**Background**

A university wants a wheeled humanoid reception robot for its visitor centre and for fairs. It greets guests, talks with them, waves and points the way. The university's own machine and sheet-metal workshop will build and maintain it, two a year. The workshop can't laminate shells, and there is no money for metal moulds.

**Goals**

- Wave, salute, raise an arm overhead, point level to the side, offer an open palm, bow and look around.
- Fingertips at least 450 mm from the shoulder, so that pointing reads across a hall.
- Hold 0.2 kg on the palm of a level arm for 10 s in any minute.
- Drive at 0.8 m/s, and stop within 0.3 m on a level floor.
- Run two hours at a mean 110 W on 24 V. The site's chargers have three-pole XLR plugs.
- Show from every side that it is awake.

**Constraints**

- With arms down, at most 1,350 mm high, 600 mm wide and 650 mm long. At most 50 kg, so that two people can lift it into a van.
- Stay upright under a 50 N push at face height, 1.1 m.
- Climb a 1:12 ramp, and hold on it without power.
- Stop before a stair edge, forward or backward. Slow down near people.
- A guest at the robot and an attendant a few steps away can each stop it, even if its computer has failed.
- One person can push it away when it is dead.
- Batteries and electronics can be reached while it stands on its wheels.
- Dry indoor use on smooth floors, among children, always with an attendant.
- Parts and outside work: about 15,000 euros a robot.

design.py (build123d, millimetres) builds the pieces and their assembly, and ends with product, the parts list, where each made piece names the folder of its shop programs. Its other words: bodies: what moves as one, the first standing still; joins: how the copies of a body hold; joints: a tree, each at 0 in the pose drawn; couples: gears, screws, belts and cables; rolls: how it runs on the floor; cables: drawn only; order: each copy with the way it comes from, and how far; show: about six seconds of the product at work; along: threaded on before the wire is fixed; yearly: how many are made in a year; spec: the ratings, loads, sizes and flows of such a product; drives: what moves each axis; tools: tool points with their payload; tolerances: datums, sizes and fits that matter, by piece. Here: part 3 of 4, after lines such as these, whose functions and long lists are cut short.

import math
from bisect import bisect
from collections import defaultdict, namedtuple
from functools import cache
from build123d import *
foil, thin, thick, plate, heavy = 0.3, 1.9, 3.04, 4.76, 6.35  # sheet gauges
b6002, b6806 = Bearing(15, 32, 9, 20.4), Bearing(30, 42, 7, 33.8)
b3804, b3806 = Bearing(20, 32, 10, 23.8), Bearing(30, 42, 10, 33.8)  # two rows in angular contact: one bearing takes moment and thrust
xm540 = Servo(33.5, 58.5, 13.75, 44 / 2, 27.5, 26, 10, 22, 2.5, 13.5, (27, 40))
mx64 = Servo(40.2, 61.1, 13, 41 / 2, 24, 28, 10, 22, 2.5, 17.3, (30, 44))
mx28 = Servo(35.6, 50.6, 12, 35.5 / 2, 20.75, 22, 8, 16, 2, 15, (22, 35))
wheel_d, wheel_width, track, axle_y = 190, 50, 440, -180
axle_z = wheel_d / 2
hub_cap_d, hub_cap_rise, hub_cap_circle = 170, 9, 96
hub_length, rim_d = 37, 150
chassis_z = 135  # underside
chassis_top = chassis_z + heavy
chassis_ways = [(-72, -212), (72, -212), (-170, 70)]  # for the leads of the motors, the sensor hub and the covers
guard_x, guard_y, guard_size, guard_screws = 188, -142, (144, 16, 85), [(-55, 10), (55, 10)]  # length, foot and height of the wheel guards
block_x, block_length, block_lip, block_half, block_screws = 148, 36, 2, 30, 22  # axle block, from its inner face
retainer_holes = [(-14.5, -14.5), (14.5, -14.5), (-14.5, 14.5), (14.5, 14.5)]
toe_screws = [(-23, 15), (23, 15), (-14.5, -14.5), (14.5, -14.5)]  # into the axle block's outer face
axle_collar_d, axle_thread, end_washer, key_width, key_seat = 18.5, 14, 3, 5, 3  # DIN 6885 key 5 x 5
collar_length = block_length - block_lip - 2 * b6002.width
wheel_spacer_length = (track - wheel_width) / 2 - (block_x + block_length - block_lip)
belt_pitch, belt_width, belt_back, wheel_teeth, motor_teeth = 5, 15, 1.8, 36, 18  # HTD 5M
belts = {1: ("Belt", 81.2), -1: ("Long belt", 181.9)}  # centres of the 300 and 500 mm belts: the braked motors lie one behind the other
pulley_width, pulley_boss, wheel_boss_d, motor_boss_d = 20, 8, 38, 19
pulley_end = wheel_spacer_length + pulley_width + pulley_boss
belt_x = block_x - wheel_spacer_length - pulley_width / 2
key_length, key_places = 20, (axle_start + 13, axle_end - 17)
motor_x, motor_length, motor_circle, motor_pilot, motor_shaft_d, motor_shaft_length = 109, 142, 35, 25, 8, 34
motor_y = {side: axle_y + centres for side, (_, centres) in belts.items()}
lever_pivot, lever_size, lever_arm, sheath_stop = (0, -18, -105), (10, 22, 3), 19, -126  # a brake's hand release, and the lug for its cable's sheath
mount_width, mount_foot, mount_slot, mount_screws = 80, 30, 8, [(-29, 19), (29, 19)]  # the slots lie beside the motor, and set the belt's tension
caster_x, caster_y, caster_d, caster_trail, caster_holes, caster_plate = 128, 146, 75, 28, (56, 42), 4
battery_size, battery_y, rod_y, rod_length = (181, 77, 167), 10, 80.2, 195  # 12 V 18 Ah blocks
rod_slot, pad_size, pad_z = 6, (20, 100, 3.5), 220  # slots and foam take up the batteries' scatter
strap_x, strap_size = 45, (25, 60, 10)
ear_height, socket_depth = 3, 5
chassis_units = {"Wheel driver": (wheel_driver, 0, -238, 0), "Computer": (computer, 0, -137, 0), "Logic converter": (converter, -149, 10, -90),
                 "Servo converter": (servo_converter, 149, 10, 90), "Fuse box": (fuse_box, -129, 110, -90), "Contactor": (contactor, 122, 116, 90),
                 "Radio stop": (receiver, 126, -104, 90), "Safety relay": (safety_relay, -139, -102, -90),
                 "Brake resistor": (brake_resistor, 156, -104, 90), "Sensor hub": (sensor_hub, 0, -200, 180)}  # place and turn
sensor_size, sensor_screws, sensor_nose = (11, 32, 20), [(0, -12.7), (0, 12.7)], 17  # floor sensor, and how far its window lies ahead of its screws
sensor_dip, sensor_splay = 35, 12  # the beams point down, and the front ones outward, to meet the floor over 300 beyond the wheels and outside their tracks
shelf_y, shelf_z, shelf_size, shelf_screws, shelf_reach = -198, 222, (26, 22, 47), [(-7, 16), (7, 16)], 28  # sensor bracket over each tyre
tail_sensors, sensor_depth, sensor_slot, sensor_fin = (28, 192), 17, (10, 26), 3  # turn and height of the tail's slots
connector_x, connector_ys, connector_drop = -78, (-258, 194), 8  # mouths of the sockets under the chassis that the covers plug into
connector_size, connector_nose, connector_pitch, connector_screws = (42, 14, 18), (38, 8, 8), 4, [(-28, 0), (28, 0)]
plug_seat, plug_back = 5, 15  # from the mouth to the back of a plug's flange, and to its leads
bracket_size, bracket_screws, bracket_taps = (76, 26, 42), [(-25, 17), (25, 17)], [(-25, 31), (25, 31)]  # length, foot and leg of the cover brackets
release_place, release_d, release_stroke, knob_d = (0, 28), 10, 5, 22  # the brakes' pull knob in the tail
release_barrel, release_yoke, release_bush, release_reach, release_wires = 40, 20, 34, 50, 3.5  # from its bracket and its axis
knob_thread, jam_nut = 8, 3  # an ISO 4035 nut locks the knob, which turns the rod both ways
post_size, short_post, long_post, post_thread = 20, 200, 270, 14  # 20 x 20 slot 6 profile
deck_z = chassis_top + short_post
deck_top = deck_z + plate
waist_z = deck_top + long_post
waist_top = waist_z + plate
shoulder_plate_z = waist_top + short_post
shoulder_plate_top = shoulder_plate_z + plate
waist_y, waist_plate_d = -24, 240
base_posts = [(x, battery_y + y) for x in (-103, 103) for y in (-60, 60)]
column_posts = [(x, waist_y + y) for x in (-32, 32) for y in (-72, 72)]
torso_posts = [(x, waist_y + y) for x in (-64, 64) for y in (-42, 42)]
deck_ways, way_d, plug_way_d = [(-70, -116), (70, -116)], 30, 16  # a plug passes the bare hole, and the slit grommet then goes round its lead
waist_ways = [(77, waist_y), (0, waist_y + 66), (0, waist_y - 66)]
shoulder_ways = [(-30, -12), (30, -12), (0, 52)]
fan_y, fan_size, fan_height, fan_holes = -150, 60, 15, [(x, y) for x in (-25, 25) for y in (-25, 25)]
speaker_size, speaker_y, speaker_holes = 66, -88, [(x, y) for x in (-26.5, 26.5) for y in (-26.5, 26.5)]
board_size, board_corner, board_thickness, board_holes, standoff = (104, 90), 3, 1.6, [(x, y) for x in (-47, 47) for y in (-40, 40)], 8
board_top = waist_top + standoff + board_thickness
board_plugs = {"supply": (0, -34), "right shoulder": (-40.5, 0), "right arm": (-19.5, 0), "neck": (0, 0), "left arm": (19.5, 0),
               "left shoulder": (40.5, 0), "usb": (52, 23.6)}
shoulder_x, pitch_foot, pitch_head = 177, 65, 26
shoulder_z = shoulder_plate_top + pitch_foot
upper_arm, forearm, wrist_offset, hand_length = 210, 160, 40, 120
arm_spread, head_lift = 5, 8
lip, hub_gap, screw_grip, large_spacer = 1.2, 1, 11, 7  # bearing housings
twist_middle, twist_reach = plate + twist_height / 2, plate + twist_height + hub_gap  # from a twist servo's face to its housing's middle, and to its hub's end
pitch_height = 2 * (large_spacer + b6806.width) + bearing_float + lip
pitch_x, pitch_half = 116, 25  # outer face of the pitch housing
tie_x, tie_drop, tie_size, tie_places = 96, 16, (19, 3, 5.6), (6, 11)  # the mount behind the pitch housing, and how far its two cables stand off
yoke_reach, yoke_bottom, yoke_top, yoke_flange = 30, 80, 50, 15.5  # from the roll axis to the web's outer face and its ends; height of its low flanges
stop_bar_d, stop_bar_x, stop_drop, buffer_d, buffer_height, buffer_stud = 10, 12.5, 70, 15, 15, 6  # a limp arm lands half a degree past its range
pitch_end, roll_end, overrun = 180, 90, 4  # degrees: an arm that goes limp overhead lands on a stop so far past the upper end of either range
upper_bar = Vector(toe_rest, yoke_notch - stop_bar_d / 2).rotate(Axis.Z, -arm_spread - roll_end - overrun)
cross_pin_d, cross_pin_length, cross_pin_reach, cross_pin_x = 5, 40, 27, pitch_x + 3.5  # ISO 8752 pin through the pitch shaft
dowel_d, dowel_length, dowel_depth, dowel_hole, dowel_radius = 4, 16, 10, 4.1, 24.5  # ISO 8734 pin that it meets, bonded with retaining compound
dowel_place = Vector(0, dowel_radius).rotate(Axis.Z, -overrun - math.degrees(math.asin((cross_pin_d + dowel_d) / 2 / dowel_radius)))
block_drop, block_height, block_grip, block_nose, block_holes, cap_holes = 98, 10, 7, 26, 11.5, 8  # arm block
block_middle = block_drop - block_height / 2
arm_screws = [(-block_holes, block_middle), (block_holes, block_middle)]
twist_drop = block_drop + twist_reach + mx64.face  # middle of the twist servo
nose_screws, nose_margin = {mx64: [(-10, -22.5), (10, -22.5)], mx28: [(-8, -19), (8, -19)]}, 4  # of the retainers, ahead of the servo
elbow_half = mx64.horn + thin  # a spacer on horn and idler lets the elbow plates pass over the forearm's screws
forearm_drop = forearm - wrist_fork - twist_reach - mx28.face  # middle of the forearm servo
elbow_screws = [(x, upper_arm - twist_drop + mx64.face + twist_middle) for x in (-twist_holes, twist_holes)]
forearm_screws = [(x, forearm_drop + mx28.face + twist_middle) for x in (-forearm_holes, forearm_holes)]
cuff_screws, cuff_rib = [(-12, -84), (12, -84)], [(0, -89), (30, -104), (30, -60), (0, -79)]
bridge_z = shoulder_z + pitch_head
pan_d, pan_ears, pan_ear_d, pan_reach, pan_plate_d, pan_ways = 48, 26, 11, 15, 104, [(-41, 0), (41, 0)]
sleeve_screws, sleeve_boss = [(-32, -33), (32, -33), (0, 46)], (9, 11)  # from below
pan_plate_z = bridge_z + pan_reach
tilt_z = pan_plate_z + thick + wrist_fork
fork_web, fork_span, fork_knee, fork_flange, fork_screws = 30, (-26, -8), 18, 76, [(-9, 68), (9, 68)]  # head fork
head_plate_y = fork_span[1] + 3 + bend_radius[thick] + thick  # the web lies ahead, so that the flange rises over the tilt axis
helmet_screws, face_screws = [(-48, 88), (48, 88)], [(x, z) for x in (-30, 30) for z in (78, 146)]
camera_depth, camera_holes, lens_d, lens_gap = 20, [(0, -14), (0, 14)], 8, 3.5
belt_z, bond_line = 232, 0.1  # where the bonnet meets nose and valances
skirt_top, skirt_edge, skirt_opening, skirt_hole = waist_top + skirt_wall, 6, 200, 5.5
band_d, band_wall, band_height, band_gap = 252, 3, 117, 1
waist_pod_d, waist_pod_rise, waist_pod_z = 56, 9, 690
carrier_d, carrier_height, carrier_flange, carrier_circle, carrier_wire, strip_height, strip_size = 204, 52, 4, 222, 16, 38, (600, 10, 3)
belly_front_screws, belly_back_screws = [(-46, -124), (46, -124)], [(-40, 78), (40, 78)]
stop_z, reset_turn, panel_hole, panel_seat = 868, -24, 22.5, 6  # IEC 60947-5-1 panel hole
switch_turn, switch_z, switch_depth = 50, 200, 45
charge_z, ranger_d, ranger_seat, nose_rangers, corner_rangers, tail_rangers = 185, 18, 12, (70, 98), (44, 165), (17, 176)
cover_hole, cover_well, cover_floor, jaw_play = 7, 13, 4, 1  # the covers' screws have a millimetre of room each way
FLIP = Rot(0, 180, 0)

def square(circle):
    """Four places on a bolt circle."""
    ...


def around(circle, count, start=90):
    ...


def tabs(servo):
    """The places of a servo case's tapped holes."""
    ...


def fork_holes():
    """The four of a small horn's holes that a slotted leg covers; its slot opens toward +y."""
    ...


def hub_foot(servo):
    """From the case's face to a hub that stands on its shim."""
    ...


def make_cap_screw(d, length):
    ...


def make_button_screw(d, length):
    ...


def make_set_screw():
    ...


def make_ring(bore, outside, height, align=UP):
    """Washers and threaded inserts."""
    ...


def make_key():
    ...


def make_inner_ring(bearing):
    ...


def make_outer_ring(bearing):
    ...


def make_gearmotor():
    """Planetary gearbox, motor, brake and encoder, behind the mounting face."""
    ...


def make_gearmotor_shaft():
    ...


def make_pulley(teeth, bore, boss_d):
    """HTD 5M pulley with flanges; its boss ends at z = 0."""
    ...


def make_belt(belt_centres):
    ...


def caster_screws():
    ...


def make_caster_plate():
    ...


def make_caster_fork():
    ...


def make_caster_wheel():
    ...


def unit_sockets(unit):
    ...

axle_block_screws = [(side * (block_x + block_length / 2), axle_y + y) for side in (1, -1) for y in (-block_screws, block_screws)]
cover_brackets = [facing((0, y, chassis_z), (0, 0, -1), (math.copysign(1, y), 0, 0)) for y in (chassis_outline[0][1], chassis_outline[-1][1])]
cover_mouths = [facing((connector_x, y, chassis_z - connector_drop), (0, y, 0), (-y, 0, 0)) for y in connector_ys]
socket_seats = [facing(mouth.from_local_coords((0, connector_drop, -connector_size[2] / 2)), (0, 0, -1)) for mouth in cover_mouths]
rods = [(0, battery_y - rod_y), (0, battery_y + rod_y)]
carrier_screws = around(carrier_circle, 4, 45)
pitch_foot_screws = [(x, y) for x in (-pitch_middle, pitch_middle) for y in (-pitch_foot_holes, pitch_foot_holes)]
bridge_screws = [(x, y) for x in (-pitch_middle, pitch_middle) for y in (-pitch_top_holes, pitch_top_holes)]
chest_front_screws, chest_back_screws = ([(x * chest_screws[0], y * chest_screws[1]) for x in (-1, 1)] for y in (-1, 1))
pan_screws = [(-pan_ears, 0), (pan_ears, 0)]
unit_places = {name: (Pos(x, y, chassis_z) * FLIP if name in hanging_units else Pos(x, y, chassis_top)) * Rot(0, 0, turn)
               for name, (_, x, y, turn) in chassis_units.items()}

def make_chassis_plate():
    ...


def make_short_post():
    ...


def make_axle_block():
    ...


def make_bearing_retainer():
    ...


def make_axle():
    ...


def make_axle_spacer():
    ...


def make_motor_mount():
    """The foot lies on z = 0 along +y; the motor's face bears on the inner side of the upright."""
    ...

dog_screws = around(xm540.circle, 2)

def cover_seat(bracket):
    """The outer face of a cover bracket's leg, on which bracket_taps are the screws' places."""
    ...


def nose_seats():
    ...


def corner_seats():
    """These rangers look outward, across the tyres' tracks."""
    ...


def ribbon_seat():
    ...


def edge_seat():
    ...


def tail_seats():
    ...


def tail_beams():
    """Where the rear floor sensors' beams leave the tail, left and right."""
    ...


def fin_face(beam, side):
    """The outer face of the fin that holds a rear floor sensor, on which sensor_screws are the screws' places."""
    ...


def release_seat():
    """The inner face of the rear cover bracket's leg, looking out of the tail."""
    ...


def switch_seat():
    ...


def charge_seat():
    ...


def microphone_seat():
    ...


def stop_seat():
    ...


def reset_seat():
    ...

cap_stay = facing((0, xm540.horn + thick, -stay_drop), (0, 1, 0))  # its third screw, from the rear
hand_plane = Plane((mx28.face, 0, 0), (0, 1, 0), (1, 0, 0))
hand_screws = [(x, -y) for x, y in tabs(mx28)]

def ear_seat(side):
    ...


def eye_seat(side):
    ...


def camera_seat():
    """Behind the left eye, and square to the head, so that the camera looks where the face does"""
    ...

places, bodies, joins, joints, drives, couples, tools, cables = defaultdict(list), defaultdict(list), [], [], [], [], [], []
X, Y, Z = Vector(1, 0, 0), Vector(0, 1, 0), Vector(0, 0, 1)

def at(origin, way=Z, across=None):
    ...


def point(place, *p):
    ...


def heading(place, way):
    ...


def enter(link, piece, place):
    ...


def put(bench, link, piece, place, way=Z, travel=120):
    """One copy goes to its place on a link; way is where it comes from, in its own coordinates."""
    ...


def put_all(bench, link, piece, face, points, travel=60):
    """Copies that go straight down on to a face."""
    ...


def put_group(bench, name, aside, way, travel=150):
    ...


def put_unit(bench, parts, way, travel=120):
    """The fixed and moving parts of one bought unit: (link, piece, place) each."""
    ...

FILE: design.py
def put_bearing(bench, size, place, fixed, moving, way=Z):
    """Gives the inner ring, which is pressed on its journal; the outer ring slides into its seat."""
    return put_unit(bench, [(fixed, f"Bearing {size} outer ring", place), (moving, f"Bearing {size} inner ring", place)], way)[1]


def put_inserts(bench, link, d, face, points, host):
    joins.extend([name, host, "press"] for name in put_all(bench, link, f"Insert M{d}", face, points, 12))


def put_glued(bench, link, piece, place, host, way=Z, travel=60):
    joins.append([name := put(bench, link, piece, place, way, travel), host, "glue"])
    return name


servo_names = {xm540: "Large servo", mx64: "Middle servo", mx28: "Small servo"}
# N m: without a pause, which by the servo maker's guide is a fifth of stall, and at stall.
servo_torques = {xm540: (2.12, 10.6), mx64: (1.2, 6), mx28: (0.5, 2.5)}
clear_roll = 15  # the controller lets the twists and the wrist pitch use their whole ranges only from this roll on, where hand and cuff clear the body


def servo_at(frame, origin, horn, tail):
    return frame * at(origin, horn, Vector(tail).cross(horn))


def put_servo(bench, joint, servo, place, on, moves, case_moves, axis, limits, speed, way, turn=0, after=None):
    """A servo, and the joint that it drives between two links."""
    case_link, horn_link = (moves, on) if case_moves else (on, moves)
    pair = put_unit(bench, [(case_link, servo_names[servo], place), (horn_link, servo_names[servo] + " horn", place * Rot(0, 0, turn))], way)
    joints.append({"name": joint, "type": "hinge", "on": on, "moves": moves, "at": point(place), "axis": axis, "range": limits,
                   **({"after": {after: clear_roll}} if after else {})})
    drives.append({"joint": joint, "by": pair[::-1] if case_moves else pair, "rated": servo_torques[servo][0], "peak": servo_torques[servo][1],
                   "speed": speed, "brake": False})


def screw_both_faces(bench, link, screw, place, height, points):
    for face in (place, place * FLIP):
        put_all(bench, link, screw, face * Pos(0, 0, height), points)


def shim_and_screw(bench, link, shim, screw, place, height, t, points, way=X):
    """A shim slides in on either side between a servo and its fork, whose legs are t thick; then the screws go in."""
    for face in (place, place * FLIP):
        put(bench, link, shim, face * Pos(0, 0, height), way, 60)
    screw_both_faces(bench, link, screw, place, height + foil + t, points)


def put_on_bosses(bench, link, piece, servo, place):
    """A shim or spacer goes over the boss of the horn, and one over that of the idler."""
    for face in (place, place * FLIP):
        put(bench, link, piece, face * Pos(0, 0, servo.horn), travel=20)


def axle_frame(side):
    """On the axle block's inner face, with z outward and y up."""
    return at((side * block_x, axle_y, axle_z), side * X, side * Y)


def put_key(bench, side, word, z):
    key = put(bench, word + " wheel", "Key", axle_frame(side) * at((0, b6002.bore / 2 - key_seat, z), Y, X), travel=20)
    joins.append([key, f"Axle-{1 if side > 0 else 2}", "press"])


def wheel_drive(order, side, word):
    wheel, motor, frame = word + " wheel", word + " motor", axle_frame(side)
    aside, block_place = [], frame * FLIP
    put(aside, "frame", "Axle block", block_place)
    rings = [put_bearing(aside, 6002, block_place * Pos(0, 0, block_lip - block_length), "frame", wheel)]
    put(aside, "frame", "Axle spacer", block_place * Pos(0, 0, -b6002.width - collar_length))
    axle = put(aside, wheel, "Axle", frame, -Z, 160)
    rings.append(put_bearing(aside, 6002, block_place * Pos(0, 0, -b6002.width), "frame", wheel))
    joins.extend([inner, axle, "press"] for inner in rings)
    put(aside, "frame", "Bearing retainer", block_place)
    put_all(aside, "frame", "Button screw M3x8, thread lock", block_place * Pos(0, 0, thin), retainer_holes)
    put(aside, wheel, "Wheel spacer", block_place)
    put_key(aside, side, word, key_places[0])
    pulley = put(aside, wheel, "Wheel pulley", end := block_place * Pos(0, 0, pulley_end))
    put(aside, wheel, "End washer", end)
    put(aside, wheel, "Cap screw M6x16, thread lock", end * Pos(0, 0, end_washer))
    put_group(order, word + " axle", aside, -Z)
    put_all(order, "frame", "Cap screw M6x16, thread lock", Pos(0, 0, chassis_top), [p for p in axle_block_screws if p[0] * side > 0])

    aside, face = [], at((side * motor_x, motor_y[side], axle_z), side * X, side * Y)
    put(aside, "frame", "Motor mount", mount := at((side * (motor_x + thick), motor_y[side], chassis_z), -Z, -side * Y))
    brake, pivot = word + " brake lever", face * Pos(lever_pivot)
    *pair, _ = put_unit(aside, [("frame", "Gearmotor", face), (motor, "Gearmotor shaft", face), (brake, "Brake lever", pivot)], -Z)
    put_all(aside, "frame", "Button screw M4x10, thread lock", face * Pos(0, 0, thick), square(motor_circle))
    pinion = put(aside, motor, "Motor pulley", face * Pos(0, 0, motor_shaft_length))
    put(aside, motor, "Set screw M4x6, thread lock", face * at((motor_shaft_d / 2 - 1 + 6, 0, motor_shaft_length - pulley_boss / 2), X), travel=20)
    put_group(order, word + " motor unit", aside, -Z)
    put_all(order, "frame", "Washer M5", mount * Pos(0, 0, thick), mount_screws, 90)
    put_all(order, "frame", "Cap screw M5x10, thread lock", mount * Pos(0, 0, thick + 1), mount_screws, 90)
    order.append({"put": [belt := enter("frame", belts[side][0], at((side * belt_x, axle_y, axle_z), X, Y))], "in_place": "wound"})

    joints.append({"name": wheel, "type": "hinge", "on": "frame", "moves": wheel, "at": point(frame), "axis": [1, 0, 0]})
    joints.append({"name": motor, "type": "hinge", "on": "frame", "moves": motor, "at": point(face), "axis": [1, 0, 0]})
    couples.append({"follows": motor, "drive": wheel, "between": [pinion, pulley], "belt": belt})
    drives.append({"joint": wheel, "by": pair, "rated": 4, "peak": 12, "speed": 480, "brake": True})
    swing = math.degrees(release_stroke / lever_arm)
    joints.append({"name": brake, "type": "hinge", "on": "frame", "moves": brake, "at": point(pivot), "axis": heading(face, X), "range": [0, swing]})
    couples.append({"follows": brake, "drive": "brake release", "ratio": swing / release_stroke, "cable": True})


def brake_release(order):
    """One knob frees both wheels without power, so that the robot can be pushed."""
    link, place = "brake release", release_seat().location
    pair = put_unit(order, [("frame", "Release body", place), (link, "Release rod", place)], -Z, 70)
    put(order, "frame", "Release nut", place * Pos(0, 0, thick), travel=70)
    put(order, link, "Jam nut M6", place * Pos(0, 0, release_reach - knob_thread - jam_nut), travel=30)
    put(order, link, "Release knob", place * Pos(0, 0, release_reach), travel=30)
    joints.append({"name": link, "type": "slide", "on": "frame", "moves": link, "at": point(place), "axis": heading(place, Z), "range": [0, release_stroke],
                   "holds_by": pair})


def road_wheel(order, side, word):
    link, frame = word + " wheel", at((side * (track - wheel_width) / 2, axle_y, axle_z), side * X, side * Y)
    put(order, "frame", "Toe guard", guard := at((side * (block_x + block_length), axle_y, axle_z), side * X, Z))
    put_all(order, "frame", "Button screw M4x10, thread lock", guard * Pos(0, 0, thick), [(y, x) for x, y in toe_screws])
    put(order, link, "Wheel spacer", frame * Pos(0, 0, -wheel_spacer_length))
    put_key(order, side, word, key_places[1])
    put_unit(order, [(link, "Tyre", frame), (link, "Wheel rim", frame)], Z)
    put(order, link, "End washer", frame * Pos(0, 0, hub_length))
    put(order, link, "Cap screw M6x16, thread lock", frame * Pos(0, 0, hub_length + end_washer))
    put(order, link, "Hub cap", frame * Pos(0, 0, wheel_width))
    put_all(order, link, "Button screw M4x10, thread lock", frame * Pos(0, 0, wheel_width + 3), around(hub_cap_circle, 3))


def caster(order, side, word):
    fork, wheel, frame = word + " caster", word + " caster wheel", Pos(side * caster_x, caster_y, chassis_z)
    axle = frame * at((0, caster_trail, caster_d / 2 - chassis_z), X)
    put_unit(order, [("frame", "Caster plate", frame), (fork, "Caster fork", frame), (wheel, "Caster wheel", axle)], -Z)
    put_all(order, "frame", "Cap screw M6x10, thread lock", frame * FLIP * Pos(0, 0, caster_plate), caster_screws(), 140)
    joints.append({"name": fork, "type": "hinge", "on": "frame", "moves": fork, "at": point(frame), "axis": [0, 0, 1]})
    joints.append({"name": wheel, "type": "hinge", "on": fork, "moves": wheel, "at": point(axle), "axis": [1, 0, 0]})


def shelf_frame(side):
    """On a wheel guard's outer face, with z outward and y down from the bracket's sloping shelf."""
    return Pos(side * guard_x, shelf_y, shelf_z) * Rot(sensor_dip, 0, 0) * at((0, 0, 0), side * X, -side * Y)

def front_sensor(side):
    """It lies on its side on the shelf, and looks forward over the tyre."""
    return shelf_frame(side) * Pos(0, -sensor_size[0] / 2, shelf_reach) * Rot(0, -side * sensor_splay, 0) * at((0, 0, 0), side * X, Y)


def wheel_guard(order, side, word):
    aside, sensor = [], front_sensor(side)
    put(aside, "frame", "Sensor bracket", shelf_frame(side))
    put(aside, "frame", "Floor sensor", sensor, -X)
    put_all(aside, "frame", "Button screw M3x8, thread lock", sensor * at((sensor_size[0] / 2 + thick, 0, 0), X, Z), sensor_screws)
    put(aside, "frame", "Wheel guard", guard := at((side * guard_x, guard_y, chassis_top), Z, side * Y), Y)
    put_all(aside, "frame", "Button screw M3x6, thread lock", shelf_frame(side) * FLIP * Pos(0, 0, thin), shelf_screws)
    put_group(order, word + " wheel guard", aside, Z)
    put_all(order, "frame", "Button screw M4x8, thread lock", guard * Pos(0, 0, thin), guard_screws)


def posts(bench, piece, points, z, t):
    """Posts on a plate whose underside is at z, screwed from below."""
    put_all(bench, "frame", piece, Pos(0, 0, z + t), points)
    put_all(bench, "frame", "Cap screw M5x16, thread lock", at((0, 0, z), -Z), [(x, -y) for x, y in points])


def base(order):
    put(order, "frame", "Chassis plate", Pos(0, 0, chassis_z))
    posts(order, "Short post", base_posts, chassis_z, heavy)
    for side, word in sides:
        wheel_drive(order, side, word)
        caster(order, side, word)
        wheel_guard(order, side, word)
    put_all(order, "frame", "Chassis grommet", Pos(0, 0, chassis_top), chassis_ways, 20)
    for name, place in unit_places.items():
        put(order, "frame", name, place)
        put_all(order, "frame", "Button screw M4x8, thread lock", place * Pos(0, 0, ear_height), chassis_units[name][0].ears)
    for plane in cover_brackets:
        put(order, "frame", "Cover bracket", plane.location)
        put_all(order, "frame", "Button screw M4x8, thread lock", plane.offset(thick).location, bracket_screws)
    brake_release(order)
    for mouth, plane in zip(cover_mouths, socket_seats):
        put(order, "frame", "Cover socket", mouth.location, -Y)
        put_all(order, "frame", "Button screw M4x8, thread lock", plane.offset(ear_height).location, connector_screws)
    for k, (x, y) in enumerate(base_posts, 1):
        inward = -math.copysign(1, x) * X
        put_glued(order, "frame", "Battery pad", at(Vector(x, y, pad_z) + inward * post_size / 2, inward), f"Short post-{k}")
    top = chassis_top + battery_size[2]
    for y in (-1, 1):
        battery = put(order, "frame", "Battery", place := Pos(0, battery_y + y * battery_size[1] / 2, chassis_top), travel=220)
        put_glued(order, "frame", "Battery strap", place * Pos(strap_x, 0, battery_size[2]), battery)
    put_all(order, "frame", "Battery rod", Pos(0, 0, chassis_z - 8 + rod_length), rods, 200)
    put_all(order, "frame", "Lock nut M6", Pos(0, 0, chassis_z) * FLIP, rods)
    put(order, "frame", "Battery clamp", Pos(0, battery_y, top))
    put_all(order, "frame", "Lock nut M6", Pos(0, 0, top + plate), rods)


def column(order):
    aside = []
    put(aside, "frame", "Deck", Pos(0, 0, deck_z))
    put_all(aside, "frame", "Large grommet", Pos(0, 0, deck_top), deck_ways, 20)
    put(aside, "frame", "Fan", fan := at((0, fan_y, deck_z), -Z))
    put_all(aside, "frame", "Cap screw M4x20, thread lock", fan * Pos(0, 0, fan_height), fan_holes)
    posts(aside, "Long post", column_posts, deck_z, plate)
    put_group(order, "deck", aside, Z)
    put_all(order, "frame", "Cap screw M5x16, thread lock", Pos(0, 0, deck_top), base_posts)
    aside = []
    put(aside, "frame", "Waist plate", Pos(0, 0, waist_z))
    put_all(aside, "frame", "Large grommet", Pos(0, 0, waist_top), waist_ways, 20)
    put_all(aside, "frame", "Standoff", Pos(0, waist_y, waist_top), board_holes)
    put(aside, "frame", "Servo board", Pos(0, waist_y, waist_top + standoff))
    put_all(aside, "frame", "Button screw M3x6", Pos(0, waist_y, board_top), board_holes)
    posts(aside, "Short post", torso_posts, waist_z, plate)
    put_group(order, "waist", aside, Z)
    put_all(order, "frame", "Cap screw M5x16, thread lock", Pos(0, 0, waist_top), column_posts)


def skirt(order):
    put(order, "frame", "Skirt", Pos(), travel=520)
    top = Pos(0, waist_y, skirt_top)
    halves = [put(order, "frame", "LED carrier", top * Rot(0, 0, turn), travel=240) for turn in (0, 180)]
    put_all(order, "frame", "Button screw M4x10", top * Pos(0, 0, carrier_flange), carrier_screws)
    order.append({"put": [strip := enter("frame", "LED strip", top * Pos(0, 0, strip_height) * Rot(0, 0, 86))], "in_place": "wound"})
    joins.extend([strip, half, "glue"] for half in halves)


def panel_device(bench, piece, plane, nut, depth):
    """Goes in from outside, and takes its nut from behind the seat."""
    put(bench, "frame", piece, plane.location)
    put(bench, "frame", nut, plane.location * FLIP * Pos(0, 0, depth), travel=45)


def cover_plug(bench, mouth, panel):
    put_inserts(bench, "frame", 3, bosses := mouth.offset(plug_seat).location * FLIP, connector_screws, panel)
    put(bench, "frame", "Cover plug", mouth.location, -Z)
    put_all(bench, "frame", "Button screw M3x8", bosses * Pos(0, 0, ear_height), connector_screws)


def base_panel(cover, piece, bonnet, rangers=()):
    """A lower section of the base cover is fitted out, and bonded under the bonnet."""
    aside = []
    panel = put(aside, "frame", piece, Pos())
    for plane in rangers:
        panel_device(aside, "Ranger", plane, "Ranger nut", ranger_seat)
    if piece == "Nose":
        put_glued(aside, "frame", "Bumper", Pos(), put_glued(aside, "frame", "Ribbon switch", Pos(), panel, -Y), -Y)
        cover_plug(aside, cover_mouths[0], panel)
    if piece == "Tail":
        panel_device(aside, "Charge socket", charge_seat(), "Panel nut", panel_seat)
        cover_plug(aside, cover_mouths[1], panel)
        for (side, _), beam in zip(sides, tail_beams()):
            put(aside, "frame", "Floor sensor", beam.offset(-sensor_depth - sensor_nose).location, -Z, 60)
            put_all(aside, "frame", "Button screw M3x8", fin_face(beam, side).location, sensor_screws, 30)
    if piece == "Right valance":
        put(aside, "frame", "Main switch", switch_seat().location, -Z, 40)
        put(aside, "frame", "Panel nut", switch_seat().location, travel=45)
    put_group(cover, piece.lower(), aside, -Z)
    joins.append([panel, bonnet, "glue"])
    return panel


def base_covers(order):
    """Each slides on along the chassis, and takes two screws from outside while the robot stands on its wheels."""
    front, rear = [], []
    bonnet = put(front, "frame", "Front bonnet", Pos(0, 0, bond_line))
    base_panel(front, "Nose", bonnet, nose_seats() + corner_seats())
    for _, word in sides:
        put_glued(front, "frame", word.capitalize() + " fender rail", Pos(), bonnet, -Z)
    bonnet = put(rear, "frame", "Rear bonnet", Pos(0, 0, bond_line))
    panels = [base_panel(rear, "Tail", bonnet, tail_seats()), *(base_panel(rear, word.capitalize() + " valance", bonnet) for _, word in sides)]
    edge = put(rear, "frame", "Safety edge", Pos(), Y, 260)
    joins.extend([edge, panel, "glue"] for panel in panels)
    for name, cover, way, travel, bracket in (("front cover", front, -Y, 320, cover_brackets[0]), ("rear cover", rear, Y, 380, cover_brackets[1])):
        put_group(order, name, cover, way, travel)
        put_all(order, "frame", "Washer M5", well := cover_seat(bracket.location) * Pos(0, 0, cover_floor), bracket_taps)
        put_all(order, "frame", "Button screw M5x10", well * Pos(0, 0, 1), bracket_taps)


def bearing_unit(bench, housing, size, bearing, hub_name, servo, place, case_link, horn_link, seats, rise=0):
    """The bearings are pressed on the hub, and slide into the housing. seats and rise: how far they and the housing lie from the servo's face."""
    face, aside = place * Pos(0, 0, servo.face), []
    journal = put(aside, horn_link, hub_name, face * Pos(0, 0, hub_foot(servo)))
    for k, seat in enumerate(seats):
        if k:
            put(aside, horn_link, "Inner spacer", gap := face * Pos(0, 0, seats[0] + bearing.width))
            put(aside, case_link, "Large spacer", gap)
        joins.append([put_bearing(aside, size, face * Pos(0, 0, seat), case_link, horn_link), journal, "press"])
    put(bench, case_link, housing, face * Pos(0, 0, rise) * FLIP)
    put_group(bench, journal.lower() + " with bearings", aside, heading(place, -Z))


def twist_unit(bench, name, size, bearing, shim, servo, place, case_link, horn_link):
    """Housing, bearing, hub, retainer and shim, ready for the servo that stands at place."""
    bearing_unit(bench, name + " housing", size, bearing, name + " hub", servo, place, case_link, horn_link, [plate], plate)
    put(bench, case_link, name + " retainer", face := place * Pos(0, 0, servo.face), -Z)
    put_all(bench, case_link, "Button screw M3x12, thread lock", face * FLIP, nose_screws[servo])
    put(bench, horn_link, shim, place * Pos(0, 0, servo.horn), -Z)


def shoulder_frame(side):
    """At the shoulder's centre, with x outward."""
    return Pos(side * shoulder_x, 0, shoulder_z) * Rot(0, 0, 90 - 90 * side)


def arm_frame(side):
    """At the shoulder's centre, with z up the arm and y to the rear."""
    return Pos(side * shoulder_x, 0, shoulder_z) * Rot(0, -side * arm_spread, 0)


def shoulder(bench, side, word):
    aside, link, frame = [], word + " shoulder", shoulder_frame(side)
    pitch = servo_at(frame, (pitch_x - pitch_height - xm540.face - shoulder_x, 0, 0), X, -Z)
    bearing_unit(aside, "Pitch housing", 6806, b6806, "Pitch shaft", xm540, pitch, "frame", link, [large_spacer, 2 * large_spacer + b6806.width])
    put(aside, "frame", "Large spacer", pitch * Pos(0, 0, xm540.face), -Z)
    keyed = []
    put_servo(keyed, word + " shoulder pitch", xm540, pitch, "frame", link, False, [-1, 0, 0], [-40, pitch_end], 70, -Z)
    put(keyed, link, "Large horn shim", pitch * Pos(0, 0, xm540.horn))
    put_all(keyed, link, "Cap screw M2.5x5, thread lock", pitch * Pos(0, 0, xm540.horn + foil), dog_screws)
    put_group(aside, word + " pitch servo", keyed, heading(pitch, -Z))
    put_all(aside, "frame", "Cap screw M2.5x16, thread lock", pitch * Pos(0, 0, xm540.face + screw_grip), tabs(xm540))
    put_all(aside, link, "Cap screw M2.5x16, thread lock", pitch * Pos(0, 0, xm540.horn + foil + screw_grip), square(xm540.circle))
    housing, shaft = (f"Pitch {piece}-{1 if side > 0 else 2}" for piece in ("housing", "shaft"))
    pin = put(aside, link, "Cross pin", at((side * cross_pin_x, 0, shoulder_z + cross_pin_reach - cross_pin_length), Z, side * X), travel=60)
    joins.append([pin, shaft, "press"])  # with the shaft's free end on a V-block, so that the bearings take none of it
    put_glued(aside, "frame", "Stop dowel", at((side * (pitch_x - dowel_depth), -dowel_place.X, shoulder_z - dowel_place.Y), side * X), housing)
    put_glued(aside, "frame", "Tie mount", at((side * tie_x, pitch_half, shoulder_z - tie_drop), Y), housing)
    web = frame * at((-yoke_reach, 0, 0), X, Z)
    put(aside, link, "Shoulder yoke", web)
    put_all(aside, link, "Button screw M4x10, thread lock", web * Pos(0, 0, thick), around(xm540.circle, 4))
    put(aside, link, "Roll buffer", web * Pos(-stop_drop, 0, thick))
    roll = servo_at(frame, (0, 0, 0), -Y, Z)
    put_servo(aside, word + " shoulder roll", xm540, roll, link, word + " upper arm", False, [0, -side, 0], [0, roll_end], 70, X, arm_spread)
    shim_and_screw(aside, link, "Yoke shim", "Button screw M2.5x8, thread lock", roll, xm540.face, thick, tabs(xm540), Y)
    put_group(bench, word + " shoulder unit", aside, Z)
    put_all(bench, "frame", "Cap screw M4x12, thread lock", at((0, 0, shoulder_plate_z), -Z), [p for p in pitch_foot_screws if p[0] * side > 0])


def neck(bench):
    aside = []
    put(aside, "frame", "Neck bridge", Pos(0, 0, bridge_z))
    seated, top = [], Pos(0, 0, bridge_z + thick)
    journal = put(seated, "neck", "Pan hub", Pos(0, 0, bridge_z + hub_foot(mx28)))
    joins.append([put_bearing(seated, 3806, top, "frame", "neck", -Z), journal, "press"])
    put(seated, "frame", "Pan housing", top * FLIP, -Z)
    pan = Pos(0, 0, bridge_z - mx28.face)
    put_servo(aside, "neck pan", mx28, pan, "frame", "neck", False, [0, 0, 1], [-80, 80], 90, -Z)
    put_all(aside, "frame", "Cap screw M2x8, thread lock", Pos(0, 0, bridge_z + thick), tabs(mx28))
    put(aside, "neck", "Horn shim", pan * Pos(0, 0, mx28.horn))
    put_group(aside, "pan bearing", seated, Z)
    put_all(aside, "frame", "Button screw M3x12, thread lock", at((0, 0, bridge_z), -Z), pan_screws)
    lined = []
    put(lined, "neck", "Pan plate", Pos(0, 0, pan_plate_z))
    put_all(lined, "neck", "Small grommet", Pos(0, 0, pan_plate_z + thick), pan_ways, 20)
    put_group(aside, "pan plate", lined, Z)
    put(aside, "neck", "Servo bracket", web := Pos(0, 0, pan_plate_z + thick) * Rot(0, 0, 90))
    put_all(aside, "neck", "Cap screw M2x20, thread lock", web * Pos(0, 0, thin), square(mx28.circle))
    tilt = servo_at(Pos(0, 0, tilt_z), (0, 0, 0), X, -Z)
    put_servo(aside, "neck tilt", mx28, tilt, "neck", "head", False, [1, 0, 0], [head_lift - 20, head_lift + 30], 60, -Y, -head_lift)
    shim_and_screw(aside, "neck", "Bracket shim", "Cap screw M2x6, thread lock", tilt, mx28.face, thin, tabs(mx28))
    put_on_bosses(aside, "head", "Horn shim", mx28, horn := tilt * Rot(0, 0, -head_lift))
    put(aside, "head", "Head fork", head_frame * Pos(0, 0, fork_web))
    screw_both_faces(aside, "head", "Cap screw M2x8, thread lock", horn, mx28.horn + foil + thick, fork_holes())
    fitted = []
    sleeve = put(fitted, "neck", "Neck sleeve", Pos(0, 0, tilt_z))
    put_inserts(fitted, "neck", 3, Pos(0, 0, pan_plate_z + thick) * FLIP, sleeve_screws, sleeve)
    put_group(aside, "neck sleeve", fitted, Z, 140)
    put_all(aside, "neck", "Button screw M3x8", Pos(0, 0, pan_plate_z) * FLIP, sleeve_screws)
    put_group(bench, "neck unit", aside, Z)
    put_all(bench, "frame", "Button screw M4x10, thread lock", Pos(0, 0, bridge_z + thick), bridge_screws)


def torso(order):
    aside = []
    put(aside, "frame", "Shoulder plate", Pos(0, 0, shoulder_plate_z))
    put_all(aside, "frame", "Large grommet", Pos(0, 0, shoulder_plate_top), shoulder_ways, 20)
    put(aside, "frame", "Speaker", Pos(0, speaker_y, shoulder_plate_z), -Z)
    put_all(aside, "frame", "Button screw M3x8", at((0, speaker_y, shoulder_plate_z - 3), -Z), speaker_holes)
    put_group(order, "shoulders", aside, Z)
    put_all(order, "frame", "Cap screw M5x16, thread lock", Pos(0, 0, shoulder_plate_top), torso_posts)
    for side, word in sides:
        shoulder(order, side, word)
    neck(order)


def side_plate(bench, link, piece, frame, out, gap, screws, screw):
    """A link plate, whose y runs along frame's z, on the side of a block."""
    put(bench, link, piece, place := frame * at(out * gap, out, Z.cross(out)))
    put_all(bench, link, screw, place * Pos(0, 0, thick), screws)


def lower_arm(side, word):
    """From the elbow servo to the fingers."""
    bench, fore, fork, cross, hand = [], *(f"{word} {link}" for link in ("forearm", "wrist fork", "wrist cross", "hand"))
    elbow, roll = arm_frame(side) * Pos(0, 0, -upper_arm), word + " shoulder roll"
    twist = servo_at(elbow, (0, 0, -forearm_drop), -Z, Y)
    twist_unit(bench, "Forearm", 3804, b3804, "Horn shim", mx28, twist, fore, fork)
    put_servo(bench, word + " forearm twist", mx28, twist, fore, fork, False, heading(elbow, side * Z), [-90, 120], 120, -Z, after=roll)
    put_all(bench, fore, "Cap screw M2x16, thread lock", twist * Pos(0, 0, mx28.face + screw_grip), tabs(mx28)[::2])
    put_all(bench, fore, "Cap screw M2x8, thread lock", twist * Pos(0, 0, mx28.face + plate), tabs(mx28)[1::2])
    put(bench, fork, "Servo bracket", web := twist * Pos(0, 0, mx28.face + twist_reach))
    put_all(bench, fork, "Cap screw M2x20, thread lock", web * Pos(0, 0, thin), square(mx28.circle))
    pitch = servo_at(elbow, (0, 0, -forearm), -Y, Z)
    put_servo(bench, word + " wrist pitch", mx28, pitch, fork, cross, False, heading(elbow, -side * Y), [-60, 60], 120, -Y, after=roll)
    shim_and_screw(bench, fork, "Bracket shim", "Cap screw M2x6, thread lock", pitch, mx28.face, thin, tabs(mx28))
    put_on_bosses(bench, cross, "Horn shim", mx28, pitch)
    aside, wrist = [], elbow * Pos(0, 0, -forearm - wrist_offset)
    yaw, outward = servo_at(wrist, (0, 0, 0), X, -Z), wrist * Rot(0, 0, 90 - 90 * side)
    put_servo(aside, word + " wrist yaw", mx28, yaw, cross, hand, True, heading(elbow, -X), [-30, 30], 120, Y)
    put_on_bosses(aside, cross, "Horn shim", mx28, yaw)
    put(aside, cross, "Wrist cross", elbow * Pos(0, 0, -forearm - (wrist_offset + thin) / 2))
    screw_both_faces(aside, cross, "Cap screw M2x6, thread lock", yaw, mx28.horn + foil + thin, fork_holes())
    put_group(bench, word + " wrist", aside, heading(elbow, -Z))
    screw_both_faces(bench, cross, "Cap screw M2x6, thread lock", pitch, mx28.horn + foil + thin, fork_holes())
    palm = put(bench, hand, word.capitalize() + " hand", outward, -Z)
    put(bench, hand, "Hand back", outward, X)
    put_all(bench, hand, "Cap screw M2x8, thread lock", outward * hand_plane.offset(4).location, hand_screws)
    tools.append({"on": palm, "at": point(outward, -8, 0, -58), "payload_kg": 0.2})
    for out in (X, -X):
        side_plate(bench, fore, "Forearm plate", elbow * FLIP, out, mx64.face, forearm_screws, "Button screw M3x8, thread lock")
    bend = servo_at(elbow, (0, 0, 0), X, -Z)
    put_servo(bench, word + " elbow", mx64, bend, word + " elbow fork", fore, True, heading(elbow, -X), [0, 135], 90, -Y)
    screw_both_faces(bench, fore, "Button screw M2.5x8, thread lock", bend, mx64.face + thick, tabs(mx64))
    put_on_bosses(bench, word + " elbow fork", "Elbow spacer", mx64, bend)
    return bench, bend


def arm(order, side, word):
    """At elbow and shoulder one link plate takes the servo's boss from the side, and the second plate then closes the fork."""
    bench, upper, fork, frame = [], word + " upper arm", word + " elbow fork", arm_frame(side)
    outward = shoulder_frame(side) * Rot(0, -arm_spread, 0)
    twist = servo_at(frame, (0, 0, -twist_drop), Z, Y)
    twist_unit(bench, "Twist", 3806, b3806, "Large horn shim", mx64, twist, fork, upper)
    put_servo(bench, word + " arm twist", mx64, twist, upper, fork, True, heading(frame, side * Z), [-135, 60], 90, -Z,
              after=word + " shoulder roll")
    put_all(bench, fork, "Cap screw M2.5x16, thread lock", twist * Pos(0, 0, mx64.face + screw_grip), tabs(mx64)[::2])
    put_all(bench, fork, "Button screw M2.5x8, thread lock", twist * Pos(0, 0, mx64.face + plate), tabs(mx64)[1::2])
    put(bench, upper, "Arm block", outward * at((0, 0, -block_drop), -Z), -Z)
    put_all(bench, upper, "Cap screw M2.5x25, thread lock", outward * Pos(0, 0, block_grip - block_drop), square(mx64.circle))
    bars = [outward * at((x, 0, z), side * Y) for x, z in ((-stop_bar_x, -stop_drop), (upper_bar.X, upper_bar.Y))]
    side_plate(bench, upper, "Upper arm plate", frame * FLIP, Y, xm540.horn, arm_screws, "Button screw M3x8, thread lock")
    for bar in bars:
        put(bench, upper, "Stop bar", bar, -Z)
        put(bench, upper, "Button screw M4x10, thread lock", bar * Pos(0, 0, xm540.horn + thick), travel=60)
    elbow = frame * Pos(0, 0, -upper_arm)
    side_plate(bench, fork, "Elbow plate", elbow, X, elbow_half, elbow_screws, "Button screw M3x8, thread lock")
    lower, bend = lower_arm(side, word)
    put_group(bench, word + " lower arm", lower, heading(frame, -X))
    side_plate(bench, fork, "Elbow plate", elbow, -X, elbow_half, elbow_screws, "Button screw M3x8, thread lock")
    screw_both_faces(bench, fork, "Button screw M2.5x8, thread lock", bend, elbow_half + thick, square(mx64.circle))
    for piece, way in (("Outer cuff", 1), ("Inner cuff", -1)):
        put(bench, word + " forearm", piece, cuff := outward * Pos(0, 0, -upper_arm), way * X)
        put_all(bench, word + " forearm", "Button screw M3x6", cuff * at((way * (mx64.face + thick + 3), 0, 0), way * X, way * Y), cuff_screws)
    order += [{"group": word + " arm", "steps": bench}, {"put": [f"@{word} arm"], "path": [[0, 5, 0], [side * 150, 0, 0]]}]
    side_plate(order, upper, "Upper arm plate", frame * FLIP, -Y, xm540.horn, arm_screws, "Button screw M3x8, thread lock")
    for bar in bars:
        put(order, upper, "Button screw M4x10, thread lock", bar * FLIP * Pos(0, 0, xm540.horn + thick), travel=60)
    screw_both_faces(order, upper, "Button screw M2.5x8, thread lock", servo_at(frame, (0, 0, 0), -Y, Z), xm540.horn + thick, square(xm540.circle))
    put(order, upper, word.capitalize() + " shoulder cap", outward, X)
    put(order, upper, "Button screw M3x6", frame * cap_stay.offset(3).location)
    put_all(order, upper, "Button screw M3x8", outward * at((block_nose + 3, 0, -block_middle), X), [(-cap_holes, 0), (cap_holes, 0)])


def torso_covers(order):
    for piece, way, screws in (("Belly front", -1, belly_front_screws), ("Belly back", 1, belly_back_screws)):
        aside = []
        half = put(aside, "frame", piece, Pos())
        put_inserts(aside, "frame", 4, Pos(0, 0, shoulder_plate_z), screws, half)
        band = put_glued(aside, "frame", "Light band", Pos(0, waist_y, skirt_top + band_gap) * Rot(0, 0, 90 * way), half, -Z, 120)
        if way < 0:
            put_glued(aside, "frame", "Microphone", microphone_seat().offset(-0.5).location, half)
            for side, _ in sides:
                put_glued(aside, "frame", "Waist pod", at((side * (band_d / 2 + 1), waist_y, waist_pod_z), side * X, Y), band)
        put_group(order, piece.lower(), aside, way * Y, 200)
        put_all(order, "frame", "Button screw M4x10", Pos(0, 0, shoulder_plate_top), screws)
    put(order, "frame", "Chest front", Pos(), -Y, 200)
    aside = []
    put(aside, "frame", "Chest back", Pos())
    panel_device(aside, "Stop button", stop_seat(), "Panel nut", panel_seat)
    panel_device(aside, "Reset button", reset_seat(), "Panel nut", panel_seat)
    put_group(order, "back", aside, Y, 200)
    put_all(order, "frame", "Button screw M4x8", Pos(0, 0, shoulder_plate_top + 4), chest_front_screws + chest_back_screws, 140)


def head(order):
    aside, upright = [], head_frame * Plane.XZ.offset(-head_plate_y - thick).location
    helmet = put(aside, "head", "Helmet", head_frame)
    put_inserts(aside, "head", 3, upright, helmet_screws, helmet)
    put(aside, "head", "Head plate", upright, travel=160)
    put_all(aside, "head", "Button screw M3x8", upright * Pos(0, 0, thick), helmet_screws, 130)
    put_group(order, "helmet", aside, heading(head_frame, Z))
    put_all(order, "head", "Button screw M3x6, thread lock", upright * Pos(0, 0, 2 * thick), fork_screws, 130)
    aside = []
    face = put(aside, "head", "Face shell", head_frame)
    put_inserts(aside, "head", 3, upright * Pos(0, 0, thick) * FLIP, face_screws, face)
    for side in (1, -1):
        put_glued(aside, "head", "Eye", head_frame * eye_seat(side).location, face)
        put_glued(aside, "head", "Ear pod", head_frame * ear_seat(side).location, face)
    put(aside, "head", "Camera", camera := head_frame * camera_seat().location, -Z, 40)
    put_all(aside, "head", "Tapping screw 2.2x6.5", camera * FLIP * Pos(0, 0, 1.6), camera_holes, 30)
    put_group(order, "face", aside, heading(head_frame, -Y), 200)
    put_all(order, "head", "Button screw M3x12", upright * FLIP * Pos(0, 0, 4), face_screws, 100)


sides = ((1, "left"), (-1, "right"))
head_frame = Pos(0, 0, tilt_z) * Rot(-head_lift, 0, 0)
order = []
base(order)
column(order)
skirt(order)
torso(order)
for hand_side in sides:
    road_wheel(order, *hand_side)
    arm(order, *hand_side)
torso_covers(order)
base_covers(order)
head(order)


# ================================================================ wiring

RED, DARK, GREY = "red rubber", "black rubber", "grey rubber"
pan_loop = bridge_z + 6  # the head's cables lie in loose half turns round the pan housing


def cable(d, finish, *runs, radius=None):
    """Each run is a link and the corners that the cable takes on it, rounded to over three diameters. Between two runs it hangs free."""
    through = []
    for link, *corners in runs:
        corners = [Vector(c) for c in corners]
        ways = [(b - a).normalized() for a, b in zip(corners, corners[1:])]
        stops = [(corners[0], ways[0])]
        for corner, before, after in zip(corners[1:], ways, ways[1:]):
            reach = (radius or 3.1 * d) * math.tan(math.radians(before.get_angle(after)) / 2)
            stops += [(corner - before * reach, before), (corner + after * reach, after)]
        through += [[link, [round(v, 2) for v in p], [round(v, 4) for v in way]] for p, way in stops + [(corners[-1], ways[-1])]]
    cables.append({"d": d, "finish": finish, "through": through})


def wire(d, finish, *corners):
    cable(d, finish, ("frame", *corners))


def pair(*corners):
    """Two single cores, side by side."""
    for finish, x in ((RED, 1), (DARK, -1)):
        wire(1.6, finish, *(Vector(c) + X * x for c in corners))


def socket(name, k, z):
    unit = chassis_units[name][0]
    x, y, foot = point(unit_places[name], *unit_sockets(unit)[k], unit.height - socket_depth)
    return [(x, y, foot), (x, y, z)]


def lug(side, battery, z):
    x, y = side * (battery_size[0] / 2 - 11), battery_y + battery * battery_size[1] / 2
    return [(x, y, chassis_top + battery_size[2] - 2), (x, y, z)]


def plug(name, z, height=10):
    x, y = board_plugs[name]
    return [(x, waist_y + y, board_top + height), (x, waist_y + y, z)]


def behind(plane, depth, further, across=0):
    """Out of the back of a part that sits in a panel."""
    return [plane.from_local_coords((across, 0, -z)) for z in (depth, depth + further)]


def back(corners):
    return corners[::-1]


def base_wiring():
    """The main switch's cores have 200 of slack beyond the rear cover's travel; its nut frees it from the cover."""
    low, high = 323, 332  # between the batteries and the deck
    wire(5, DARK, *lug(1, -1, low), *back(lug(1, 1, low)))
    wire(5, RED, *lug(-1, 1, low), (-82, 100, low), *back(socket("Fuse box", 4, 280)))
    for k, across, z in ((0, -8, 296), (1, 8, 286)):
        corner = behind(switch_seat(), panel_seat + switch_depth, 18, across)
        wire(5, RED, *socket("Fuse box", k, z), (-136, -60, z), (-180, -60, z), (corner[1].X - 6, corner[1].Y, z), *back(corner))
    wire(5, RED, *socket("Fuse box", 2, high), *back(socket("Contactor", 2, high)))
    wire(5, RED, *socket("Contactor", 0, 226), (130, 76, 226), *back(socket("Servo converter", 6, 226)))
    wire(5, DARK, *lug(-1, -1, high), *back(socket("Servo converter", 4, high)))
    wire(5, RED, *socket("Contactor", 1, 244), (142, 76, 244), (142, -160, 236), *back(socket("Wheel driver", 3, 236)))
    wire(5, DARK, *socket("Servo converter", 3, 222), (134, -20, 222), (132, -156, 222), *back(socket("Wheel driver", 5, 222)))
    wire(3, RED, *socket("Servo converter", 5, 210), (138, 60, 210), (138, 116, 210), *back(socket("Contactor", 4, 210)))
    wire(3, RED, *socket("Contactor", 5, 216), (156, 124, 216), *back(socket("Brake resistor", 0, 216)))
    wire(3, DARK, *socket("Brake resistor", 1, 200), *back(socket("Servo converter", 0, 200)))
    wire(3, RED, *socket("Fuse box", 5, 204), *back(socket("Logic converter", 0, 204)))
    wire(3, DARK, *lug(-1, -1, 318), *back(socket("Logic converter", 1, 318)))
    wire(4, DARK, *socket("Logic converter", 2, 226), (-136, -30, 226), (-104, -84, 226), *back(socket("Computer", 0, 226)))
    wire(3, DARK, *socket("Logic converter", 3, 240), (-116, -100, 250), (-20, fan_y + 29, 290), (-20, fan_y + 29, deck_z - fan_height))
    wire(3, DARK, *socket("Logic converter", 4, 204), (-134, -50, 204), *back(socket("Safety relay", 1, 204)))
    wire(4, GREY, *socket("Safety relay", 5, 200), *back(socket("Radio stop", 0, 200)))
    wire(3, GREY, *socket("Safety relay", 6, 258), (152, -134, 258), (152, 104, 258), *back(socket("Contactor", 3, 258)))
    wire(3, GREY, *socket("Safety relay", 8, 246), *back(socket("Wheel driver", 7, 246)))
    wire(3, GREY, *socket("Safety relay", 2, 234), *back(socket("Computer", 1, 234)))
    wire(4, GREY, *socket("Computer", 5, 210), *back(socket("Wheel driver", 4, 210)))
    tail, way_y = motor_length - motor_x - 7, chassis_ways[1][1]
    leads = {1: [(tail, motor_y[-1] - 18, axle_z), (tail, -44, axle_z), (38, -72, 125), (44, -128, 125), (72, -166, 100)],
             -1: [(-tail, motor_y[1] - 18, axle_z), (-tail, -150, axle_z), (-72, -170, 100)]}
    for side, ways in ((1, (9, 8)), (-1, (0, 1))):
        x = side * chassis_ways[1][0]
        wire(6, DARK, *leads[side], (x, way_y + 6, 100), (x, way_y + 6, 190), *back(socket("Wheel driver", ways[0], 190)))
        out = behind(Plane(front_sensor(side)), sensor_size[2] - sensor_nose, 14)
        wire(3, GREY, *out, *back(socket("Wheel driver", ways[1], out[1].Z)))


def contact(mouth, k, depth, further):
    """Out of the back of a cover socket, or with negative depths of its plug; k counts the leads from the robot's right."""
    return behind(mouth, depth, further, (k - 3.5) * connector_pitch * mouth.x_dir.X)


def cover_wiring():
    """These leads stay with their covers, and end at the plugs, which part from the sockets as the covers slide off."""
    def to_plug(mouth, k, z, y=None):
        end, corner = contact(mouth, k, -plug_back, -13)
        return [(corner.X, y, z)] * (y is not None) + [(corner.X, corner.Y, z), corner, end]

    nose, tail = cover_mouths
    (right, left), (left_corner, right_corner) = nose_seats(), corner_seats()
    wire(3, GREY, *behind(right_corner, 24, 22), *to_plug(nose, 2, 165, -262))
    wire(3, GREY, *behind(left_corner, 24, 22), (78, -262, 168), (60, -286, 168), *to_plug(nose, 3, 168))
    wire(3, GREY, *behind(left, 24, 12), (46, -262, 98), (46, -286, 98), (46, -286, 160), *to_plug(nose, 4, 160))
    wire(4, GREY, *behind(ribbon_seat(), 0.5, 22), (-30, -286, 152), *to_plug(nose, 5, 152))
    wire(3, GREY, *behind(right, 24, 12), (-46, -262, 98), (-46, -286, 98), *back(contact(nose, 6, -plug_back, -13)))
    wire(4, GREY, *behind(edge_seat(), 0, 8), *back(contact(tail, 0, -plug_back, -7)))
    for k, finish, across in ((1, RED, -4), (2, DARK, 0), (3, GREY, 4)):
        wire(3, finish, *behind(charge_seat(), 26, 60 - 4 * k, across), *to_plug(tail, k, 148, 170 + 4 * k))
    for k, beam, corners in zip((5, 4), tail_beams(), ([(-30, 190, 204), (-72, 190, 186)], [])):
        wire(3, GREY, *behind(beam, sensor_depth + sensor_size[2], 18), *corners, *to_plug(tail, k, 154, 190))
    for k, plane, corners in zip((7, 6), tail_seats(), ([(-64, 198, 176)], [])):
        wire(3, GREY, *behind(plane, 24, 22), *corners, *to_plug(tail, k, 154, 198))


def socket_wiring():
    """From the cover sockets, under the chassis; the leads from the tail pass over the motors."""
    (nose, tail), (right, left, rear), depth, low = cover_mouths, chassis_ways, connector_size[2], chassis_z - connector_drop

    def rise(way, x, y, foot, top):
        return [(way[0] + x, way[1] + y, z) for z in (foot, top)]

    wire(4, GREY, *socket("Computer", 6, 204), *rise(left, 6, -3, 212, 80), *back(socket("Sensor hub", 6, 80)))
    for k, way, z in ((6, 0, 104), (4, 1, 98), (3, 2, 92), (2, 3, 86)):
        out = contact(nose, k, depth, 11)
        wire(3, GREY, *out, (out[1].X, out[1].Y, z), *back(socket("Sensor hub", way, z)))
    wire(4, GREY, contact(nose, 5, depth, 0)[0], *rise(right, 0, -5, low, 204), (-118, -214, 204), *back(socket("Safety relay", 9, 204)))
    for k, way in ((6, 4), (7, 5)):
        out = contact(tail, k, depth, 316)
        wire(3, GREY, *out, (out[1].X + 50, 4 * k - 196, low), (out[1].X + 80, 4 * k - 196, 104), *back(socket("Sensor hub", way, 104)))
    for k, way, x, z in ((4, 2, -7, 216), (5, 6, 8, 208)):
        end = socket("Wheel driver", way, z)
        wire(3, GREY, *contact(tail, k, depth, 316), *rise(right, x, 0, 120, z), Vector(end[1]) - 24 * Y, *back(end))
    wire(4, GREY, *contact(tail, 0, depth, 68), *rise(rear, -2, 6, 120, 194), (-176, -60, 194), *back(socket("Safety relay", 7, 194)))
    for k, finish, x, y, end in ((1, RED, 4, 3, socket("Fuse box", 3, 262)), (2, DARK, 7, -2, socket("Logic converter", 1, 254)),
                                 (3, GREY, 2, -7, [*socket("Safety relay", 0, 200), (-160, -40, 200)])):
        wire(3, finish, *contact(tail, k, depth, 68 + 4 * k), *rise(rear, x, y, 120, end[-1][2]), *back(end))


def release_cables():
    """A Bowden cable to each brake: the sheath ends on the motor's lug, and the wire goes on to the lever."""
    for side, word in sides:
        y, z, across = motor_y[side], axle_z + lever_pivot[1] - lever_arm, -side * release_wires
        stop, lever = (Vector(side * (motor_x + depth), y, z) for depth in (sheath_stop, lever_pivot[2] - lever_size[2] / 2))
        sheath = ("frame", *behind(release_seat(), release_barrel, 20, across), (-side * 60, 64, z), (-side * 60, y, z), stop)
        cable(5, DARK, sheath, radius=35)
        cable(1.5, "steel", ("brake release", *behind(release_seat(), release_yoke, 3, across)), sheath,
              (word + " brake lever", lever - side * 3 * X, lever), radius=35)

def trunk_wiring():
    def through_deck(side, x, y):
        return [(side * deck_ways[1][0] + x, deck_ways[1][1] + y, z) for z in (deck_z - 30, deck_z + 30)]

    for k, finish, x in ((1, RED, 3.6), (2, DARK, -3.6)):
        wire(5, finish, *socket("Servo converter", k, 262 - 2 * x), (128 + x, -86, 276), *through_deck(1, x, -4), (56 + x, -62, 420), (x, -60, 500),
             (x, -96, 560), (x, -96, 668), *(Vector(p) + X * x for p in back(plug("supply", 668))))
    usb = Vector(*board_plugs["usb"], board_top + 4) + Y * waist_y
    wire(4, GREY, *socket("Computer", 7, 260), *through_deck(1, 0, 5), (78, -28, 560), (78, -28, usb.Z), (78, usb.Y, usb.Z), usb)
    strip = Vector(0, waist_y + carrier_d / 2, skirt_top + strip_height)
    pair(*socket("Logic converter", 3, 300), (-118, -70, 300), *through_deck(-1, 3.5, 8.5), (-30, 0, 400), (7, 47, 560),
         (7, 47, skirt_top + carrier_wire), (0, 64, skirt_top + carrier_wire), strip + (0, 13, carrier_wire - strip_height), strip + (0, 13, 0),
         strip + (0, strip_size[2], 0))
    pair(*socket("Computer", 2, 250), *through_deck(-1, -4, -2), (-8, -116, 500), (-8, -84, 570), (-8, -84, 720), (0, speaker_y, 760),
         (0, speaker_y, shoulder_plate_z - 28))
    pair(*socket("Computer", 3, 250), *through_deck(-1, 3, -5), (8, -120, 490), (8, -86, 570), (8, -86, 700), (0, -112, 690), (0, -136, 770),
         *back(behind(microphone_seat(), 6.5, 20)))
    wire(4, GREY, *socket("Safety relay", 3, 280), *through_deck(-1, -7, 4), (-68, -40, 440), (-8, 10, 540), (-8, 44, 590), (-8, 44, 720),
         (-1, 57, 790), (-1, 57, 850), *back(behind(stop_seat(), 38, 14)))
    pair(*socket("Safety relay", 4, 272), *through_deck(-1, -2, 8), (-62, -44, 440), (0, 14, 540), (0, 48, 590), (0, 48, 720),
         (6, 56, 790), (6, 56, 850), *back(behind(reset_seat(), 30, 14)))
    camera = [point(head_frame, p) for p in back(behind(camera_seat(), 1.6, 16))]
    cable(3, GREY, ("frame", *socket("Computer", 4, 240), *through_deck(-1, 5, 3), (-58, -56, 430), (7, 37, 560), (7, 37, 720), (6, 48, 790),
                    (6, 48, 846), (-44, 66, 872), (-44, 64, 912), (-8, 76, pan_loop)),
          ("neck", (62, 0, pan_loop), (41, 0, pan_loop), (41, 0, tilt_z - 14)),
          ("head", *(point(head_frame, *p) for p in ((38, -2, 20), (19, -2, 38), (19, -2, 58), (49, -32, 76))), *camera))


def neck_wiring():
    pan, tilt, tail, depth = bridge_z - mx28.face, tilt_z - sum(mx28.tab_rows) / 2, sum(mx28.tab_rows) / 2, mx28.width / 2 - 4
    wire(4, DARK, *plug("neck", 720), (-6, 46, 790), (-6, 46, 850), (-34, 44, 876), (-34, tail, pan), (-depth, tail, pan))
    cable(3, DARK, ("frame", (depth, tail, pan), (40, tail, pan), (48, 62, 906), (8, 70, pan_loop)),
          ("neck", (-62, 0, pan_loop), (-41, 0, pan_loop), (-41, 0, tilt), (-30, -32, tilt), (0, -32, tilt), (0, -depth, tilt)))


def arm_wiring(side, word):
    """Each large and middle servo has a spur of its own, so that its plug carries no other's current. A free loop crosses each joint; x is measured outward."""
    def run(link, frame, *corners):
        return (link if link == "frame" else f"{word} {link}", *(point(frame, side * x, y, z) for x, y, z in corners))

    (large, middle, small), (large_tail, middle_tail, small_tail) = zip(*((s.width / 2 - 4, sum(s.tab_rows) / 2) for s in (xm540, mx64, mx28)))
    middle_line, joint, upper = Pos(0, 0, shoulder_z), Pos(side * shoulder_x, 0, shoulder_z), arm_frame(side)
    elbow, x, z = upper * Pos(0, 0, -upper_arm), pitch_x - pitch_height - xm540.face, -large_tail
    splice, spur, fork, (near, far) = (30, -14, -130), (36, 37, -157), (33, 30, -30), (pitch_half + y for y in tie_places)
    wire(5, DARK, *plug(word + " shoulder", 700), point(middle_line, side * splice[0], *splice[1:]))
    cable(4, DARK, run("frame", middle_line, splice, (30, -18, -100), (30, -18, z), (30, -46, z), (x, -46, z), (x, -large, z)))
    cable(4, DARK, run("frame", middle_line, splice, (25, -9, -100), (25, -9, -32), (34, near, -32), (tie_x, near, -32), (tie_x, near, 20)),
          run("shoulder", joint, (-44, 8, 59), (32, 0, 59), (32, 0, large_tail), (large, 0, large_tail)))
    cable(5.5, DARK, ("frame", *plug(word + " arm", 700),
                      *run("frame", middle_line, (34, -8, -120), (34, -8, -42), (38, 40, -42), (tie_x, far, -42), (tie_x, far, 16))[1:]),
          run("shoulder", joint, (-42, 20, 40), (-39, 27, 12), (-14, 42, 14)),
          run("upper arm", upper, (17, 42, -4), (17, 42, -46), (-30, 40, -60), (-30, 76, -70), (50, 66, -76), (50, 68, -112), (24, 70, -114)),  # the ring behind the cap lets the arm twist
          run("elbow fork", upper, (-26, 60, -150), (36, 58, -150), (36, 4, -168), (36, 2, 6 - upper_arm)),  # tied beside the elbow's axis
          run("forearm", elbow, (33, 24, -20), fork))
    cable(4, DARK, run("elbow fork", upper, spur, (36, middle_tail, -twist_drop), (middle, middle_tail, -twist_drop)))
    cable(4, DARK, run("forearm", elbow, fork, (22, 44, -middle_tail), (0, 44, -middle_tail), (0, middle, -middle_tail)))
    cable(3, DARK, run("forearm", elbow, fork, (32, small_tail, -forearm_drop), (small, small_tail, -forearm_drop)))
    wrist = small_tail - forearm
    cable(3, DARK, run("forearm", elbow, (-small, small_tail, -forearm_drop), (-29, small_tail, -forearm_drop), (-27, 36, -60), (-4, 46, -62),
                       (-14, 45, -86), (-26, 32, -100), (-25, 28, -113), (-20, 30, -121)),
          run("wrist fork", elbow, (31, 12, wrist + 3), (31, 0, wrist), (small, 0, wrist)))
    hand = -forearm - wrist_offset - small_tail
    cable(3, DARK, run("wrist fork", elbow, (-small, 0, wrist), (-29, 0, wrist), (-29, 22, wrist - 16), (-10, 38, -forearm)),
          run("hand", elbow, (0, 34, hand), (0, small, hand)))


base_wiring()
cover_wiring()
socket_wiring()
release_cables()
trunk_wiring()
neck_wiring()
for hand_side in sides:
    arm_wiring(*hand_side)


def copies(name, piece):
    return [place * piece for place in places[name]]


if __name__ == "__main__":
    assembly = Compound(children=[
        *copies("Chassis plate", make_chassis_plate()),  # Chassis plate
        *copies("Short post", make_short_post()),  # Short post
        *copies("Cap screw M5x16, thread lock", make_cap_screw(5, 16)),  # Cap screw M5x16, thread lock
        *copies("Axle block", make_axle_block()),  # Axle block
        *copies("Bearing 6002 outer ring", make_outer_ring(b6002)),  # Bearing 6002 outer ring
        *copies("Bearing 6002 inner ring", make_inner_ring(b6002)),  # Bearing 6002 inner ring
        *copies("Axle spacer", make_axle_spacer()),  # Axle spacer
        *copies("Axle", make_axle()),  # Axle
        *copies("Bearing retainer", make_bearing_retainer()),  # Bearing retainer
        *copies("Button screw M3x8, thread lock", make_button_screw(3, 8)),  # Button screw M3x8, thread lock
        *copies("Key", make_key()),  # Key
        *copies("Wheel pulley", make_pulley(wheel_teeth, b6002.bore, wheel_boss_d)),  # Wheel pulley
        *copies("End washer", make_ring(6.4, 20, end_washer)),  # End washer
        *copies("Cap screw M6x16, thread lock", make_cap_screw(6, 16)),  # Cap screw M6x16, thread lock
        *copies("Motor mount", make_motor_mount()),  # Motor mount
        *copies("Gearmotor", make_gearmotor()),  # Gearmotor
        *copies("Gearmotor shaft", make_gearmotor_shaft()),  # Gearmotor shaft
        *copies("Button screw M4x10, thread lock", make_button_screw(4, 10)),  # Button screw M4x10, thread lock
        *copies("Motor pulley", make_pulley(motor_teeth, motor_shaft_d, motor_boss_d)),  # Motor pulley
        *copies("Set screw M4x6, thread lock", make_set_screw()),  # Set screw M4x6, thread lock
        *copies("Belt", make_belt(belts[1][1])),  # Belt
        *copies("Long belt", make_belt(belts[-1][1])),  # Long belt
        *copies("Washer M5", make_ring(5.3, 10, 1)),  # Washer M5
        *copies("Cap screw M5x10, thread lock", make_cap_screw(5, 10)),  # Cap screw M5x10, thread lock
        *copies("Caster plate", make_caster_plate()),  # Caster plate
        *copies("Caster fork", make_caster_fork()),  # Caster fork
        *copies("Caster wheel", make_caster_wheel()),  # Caster wheel
        *copies("Cap screw M6x10, thread lock", make_cap_screw(6, 10)),  # Cap screw M6x10, thread lock
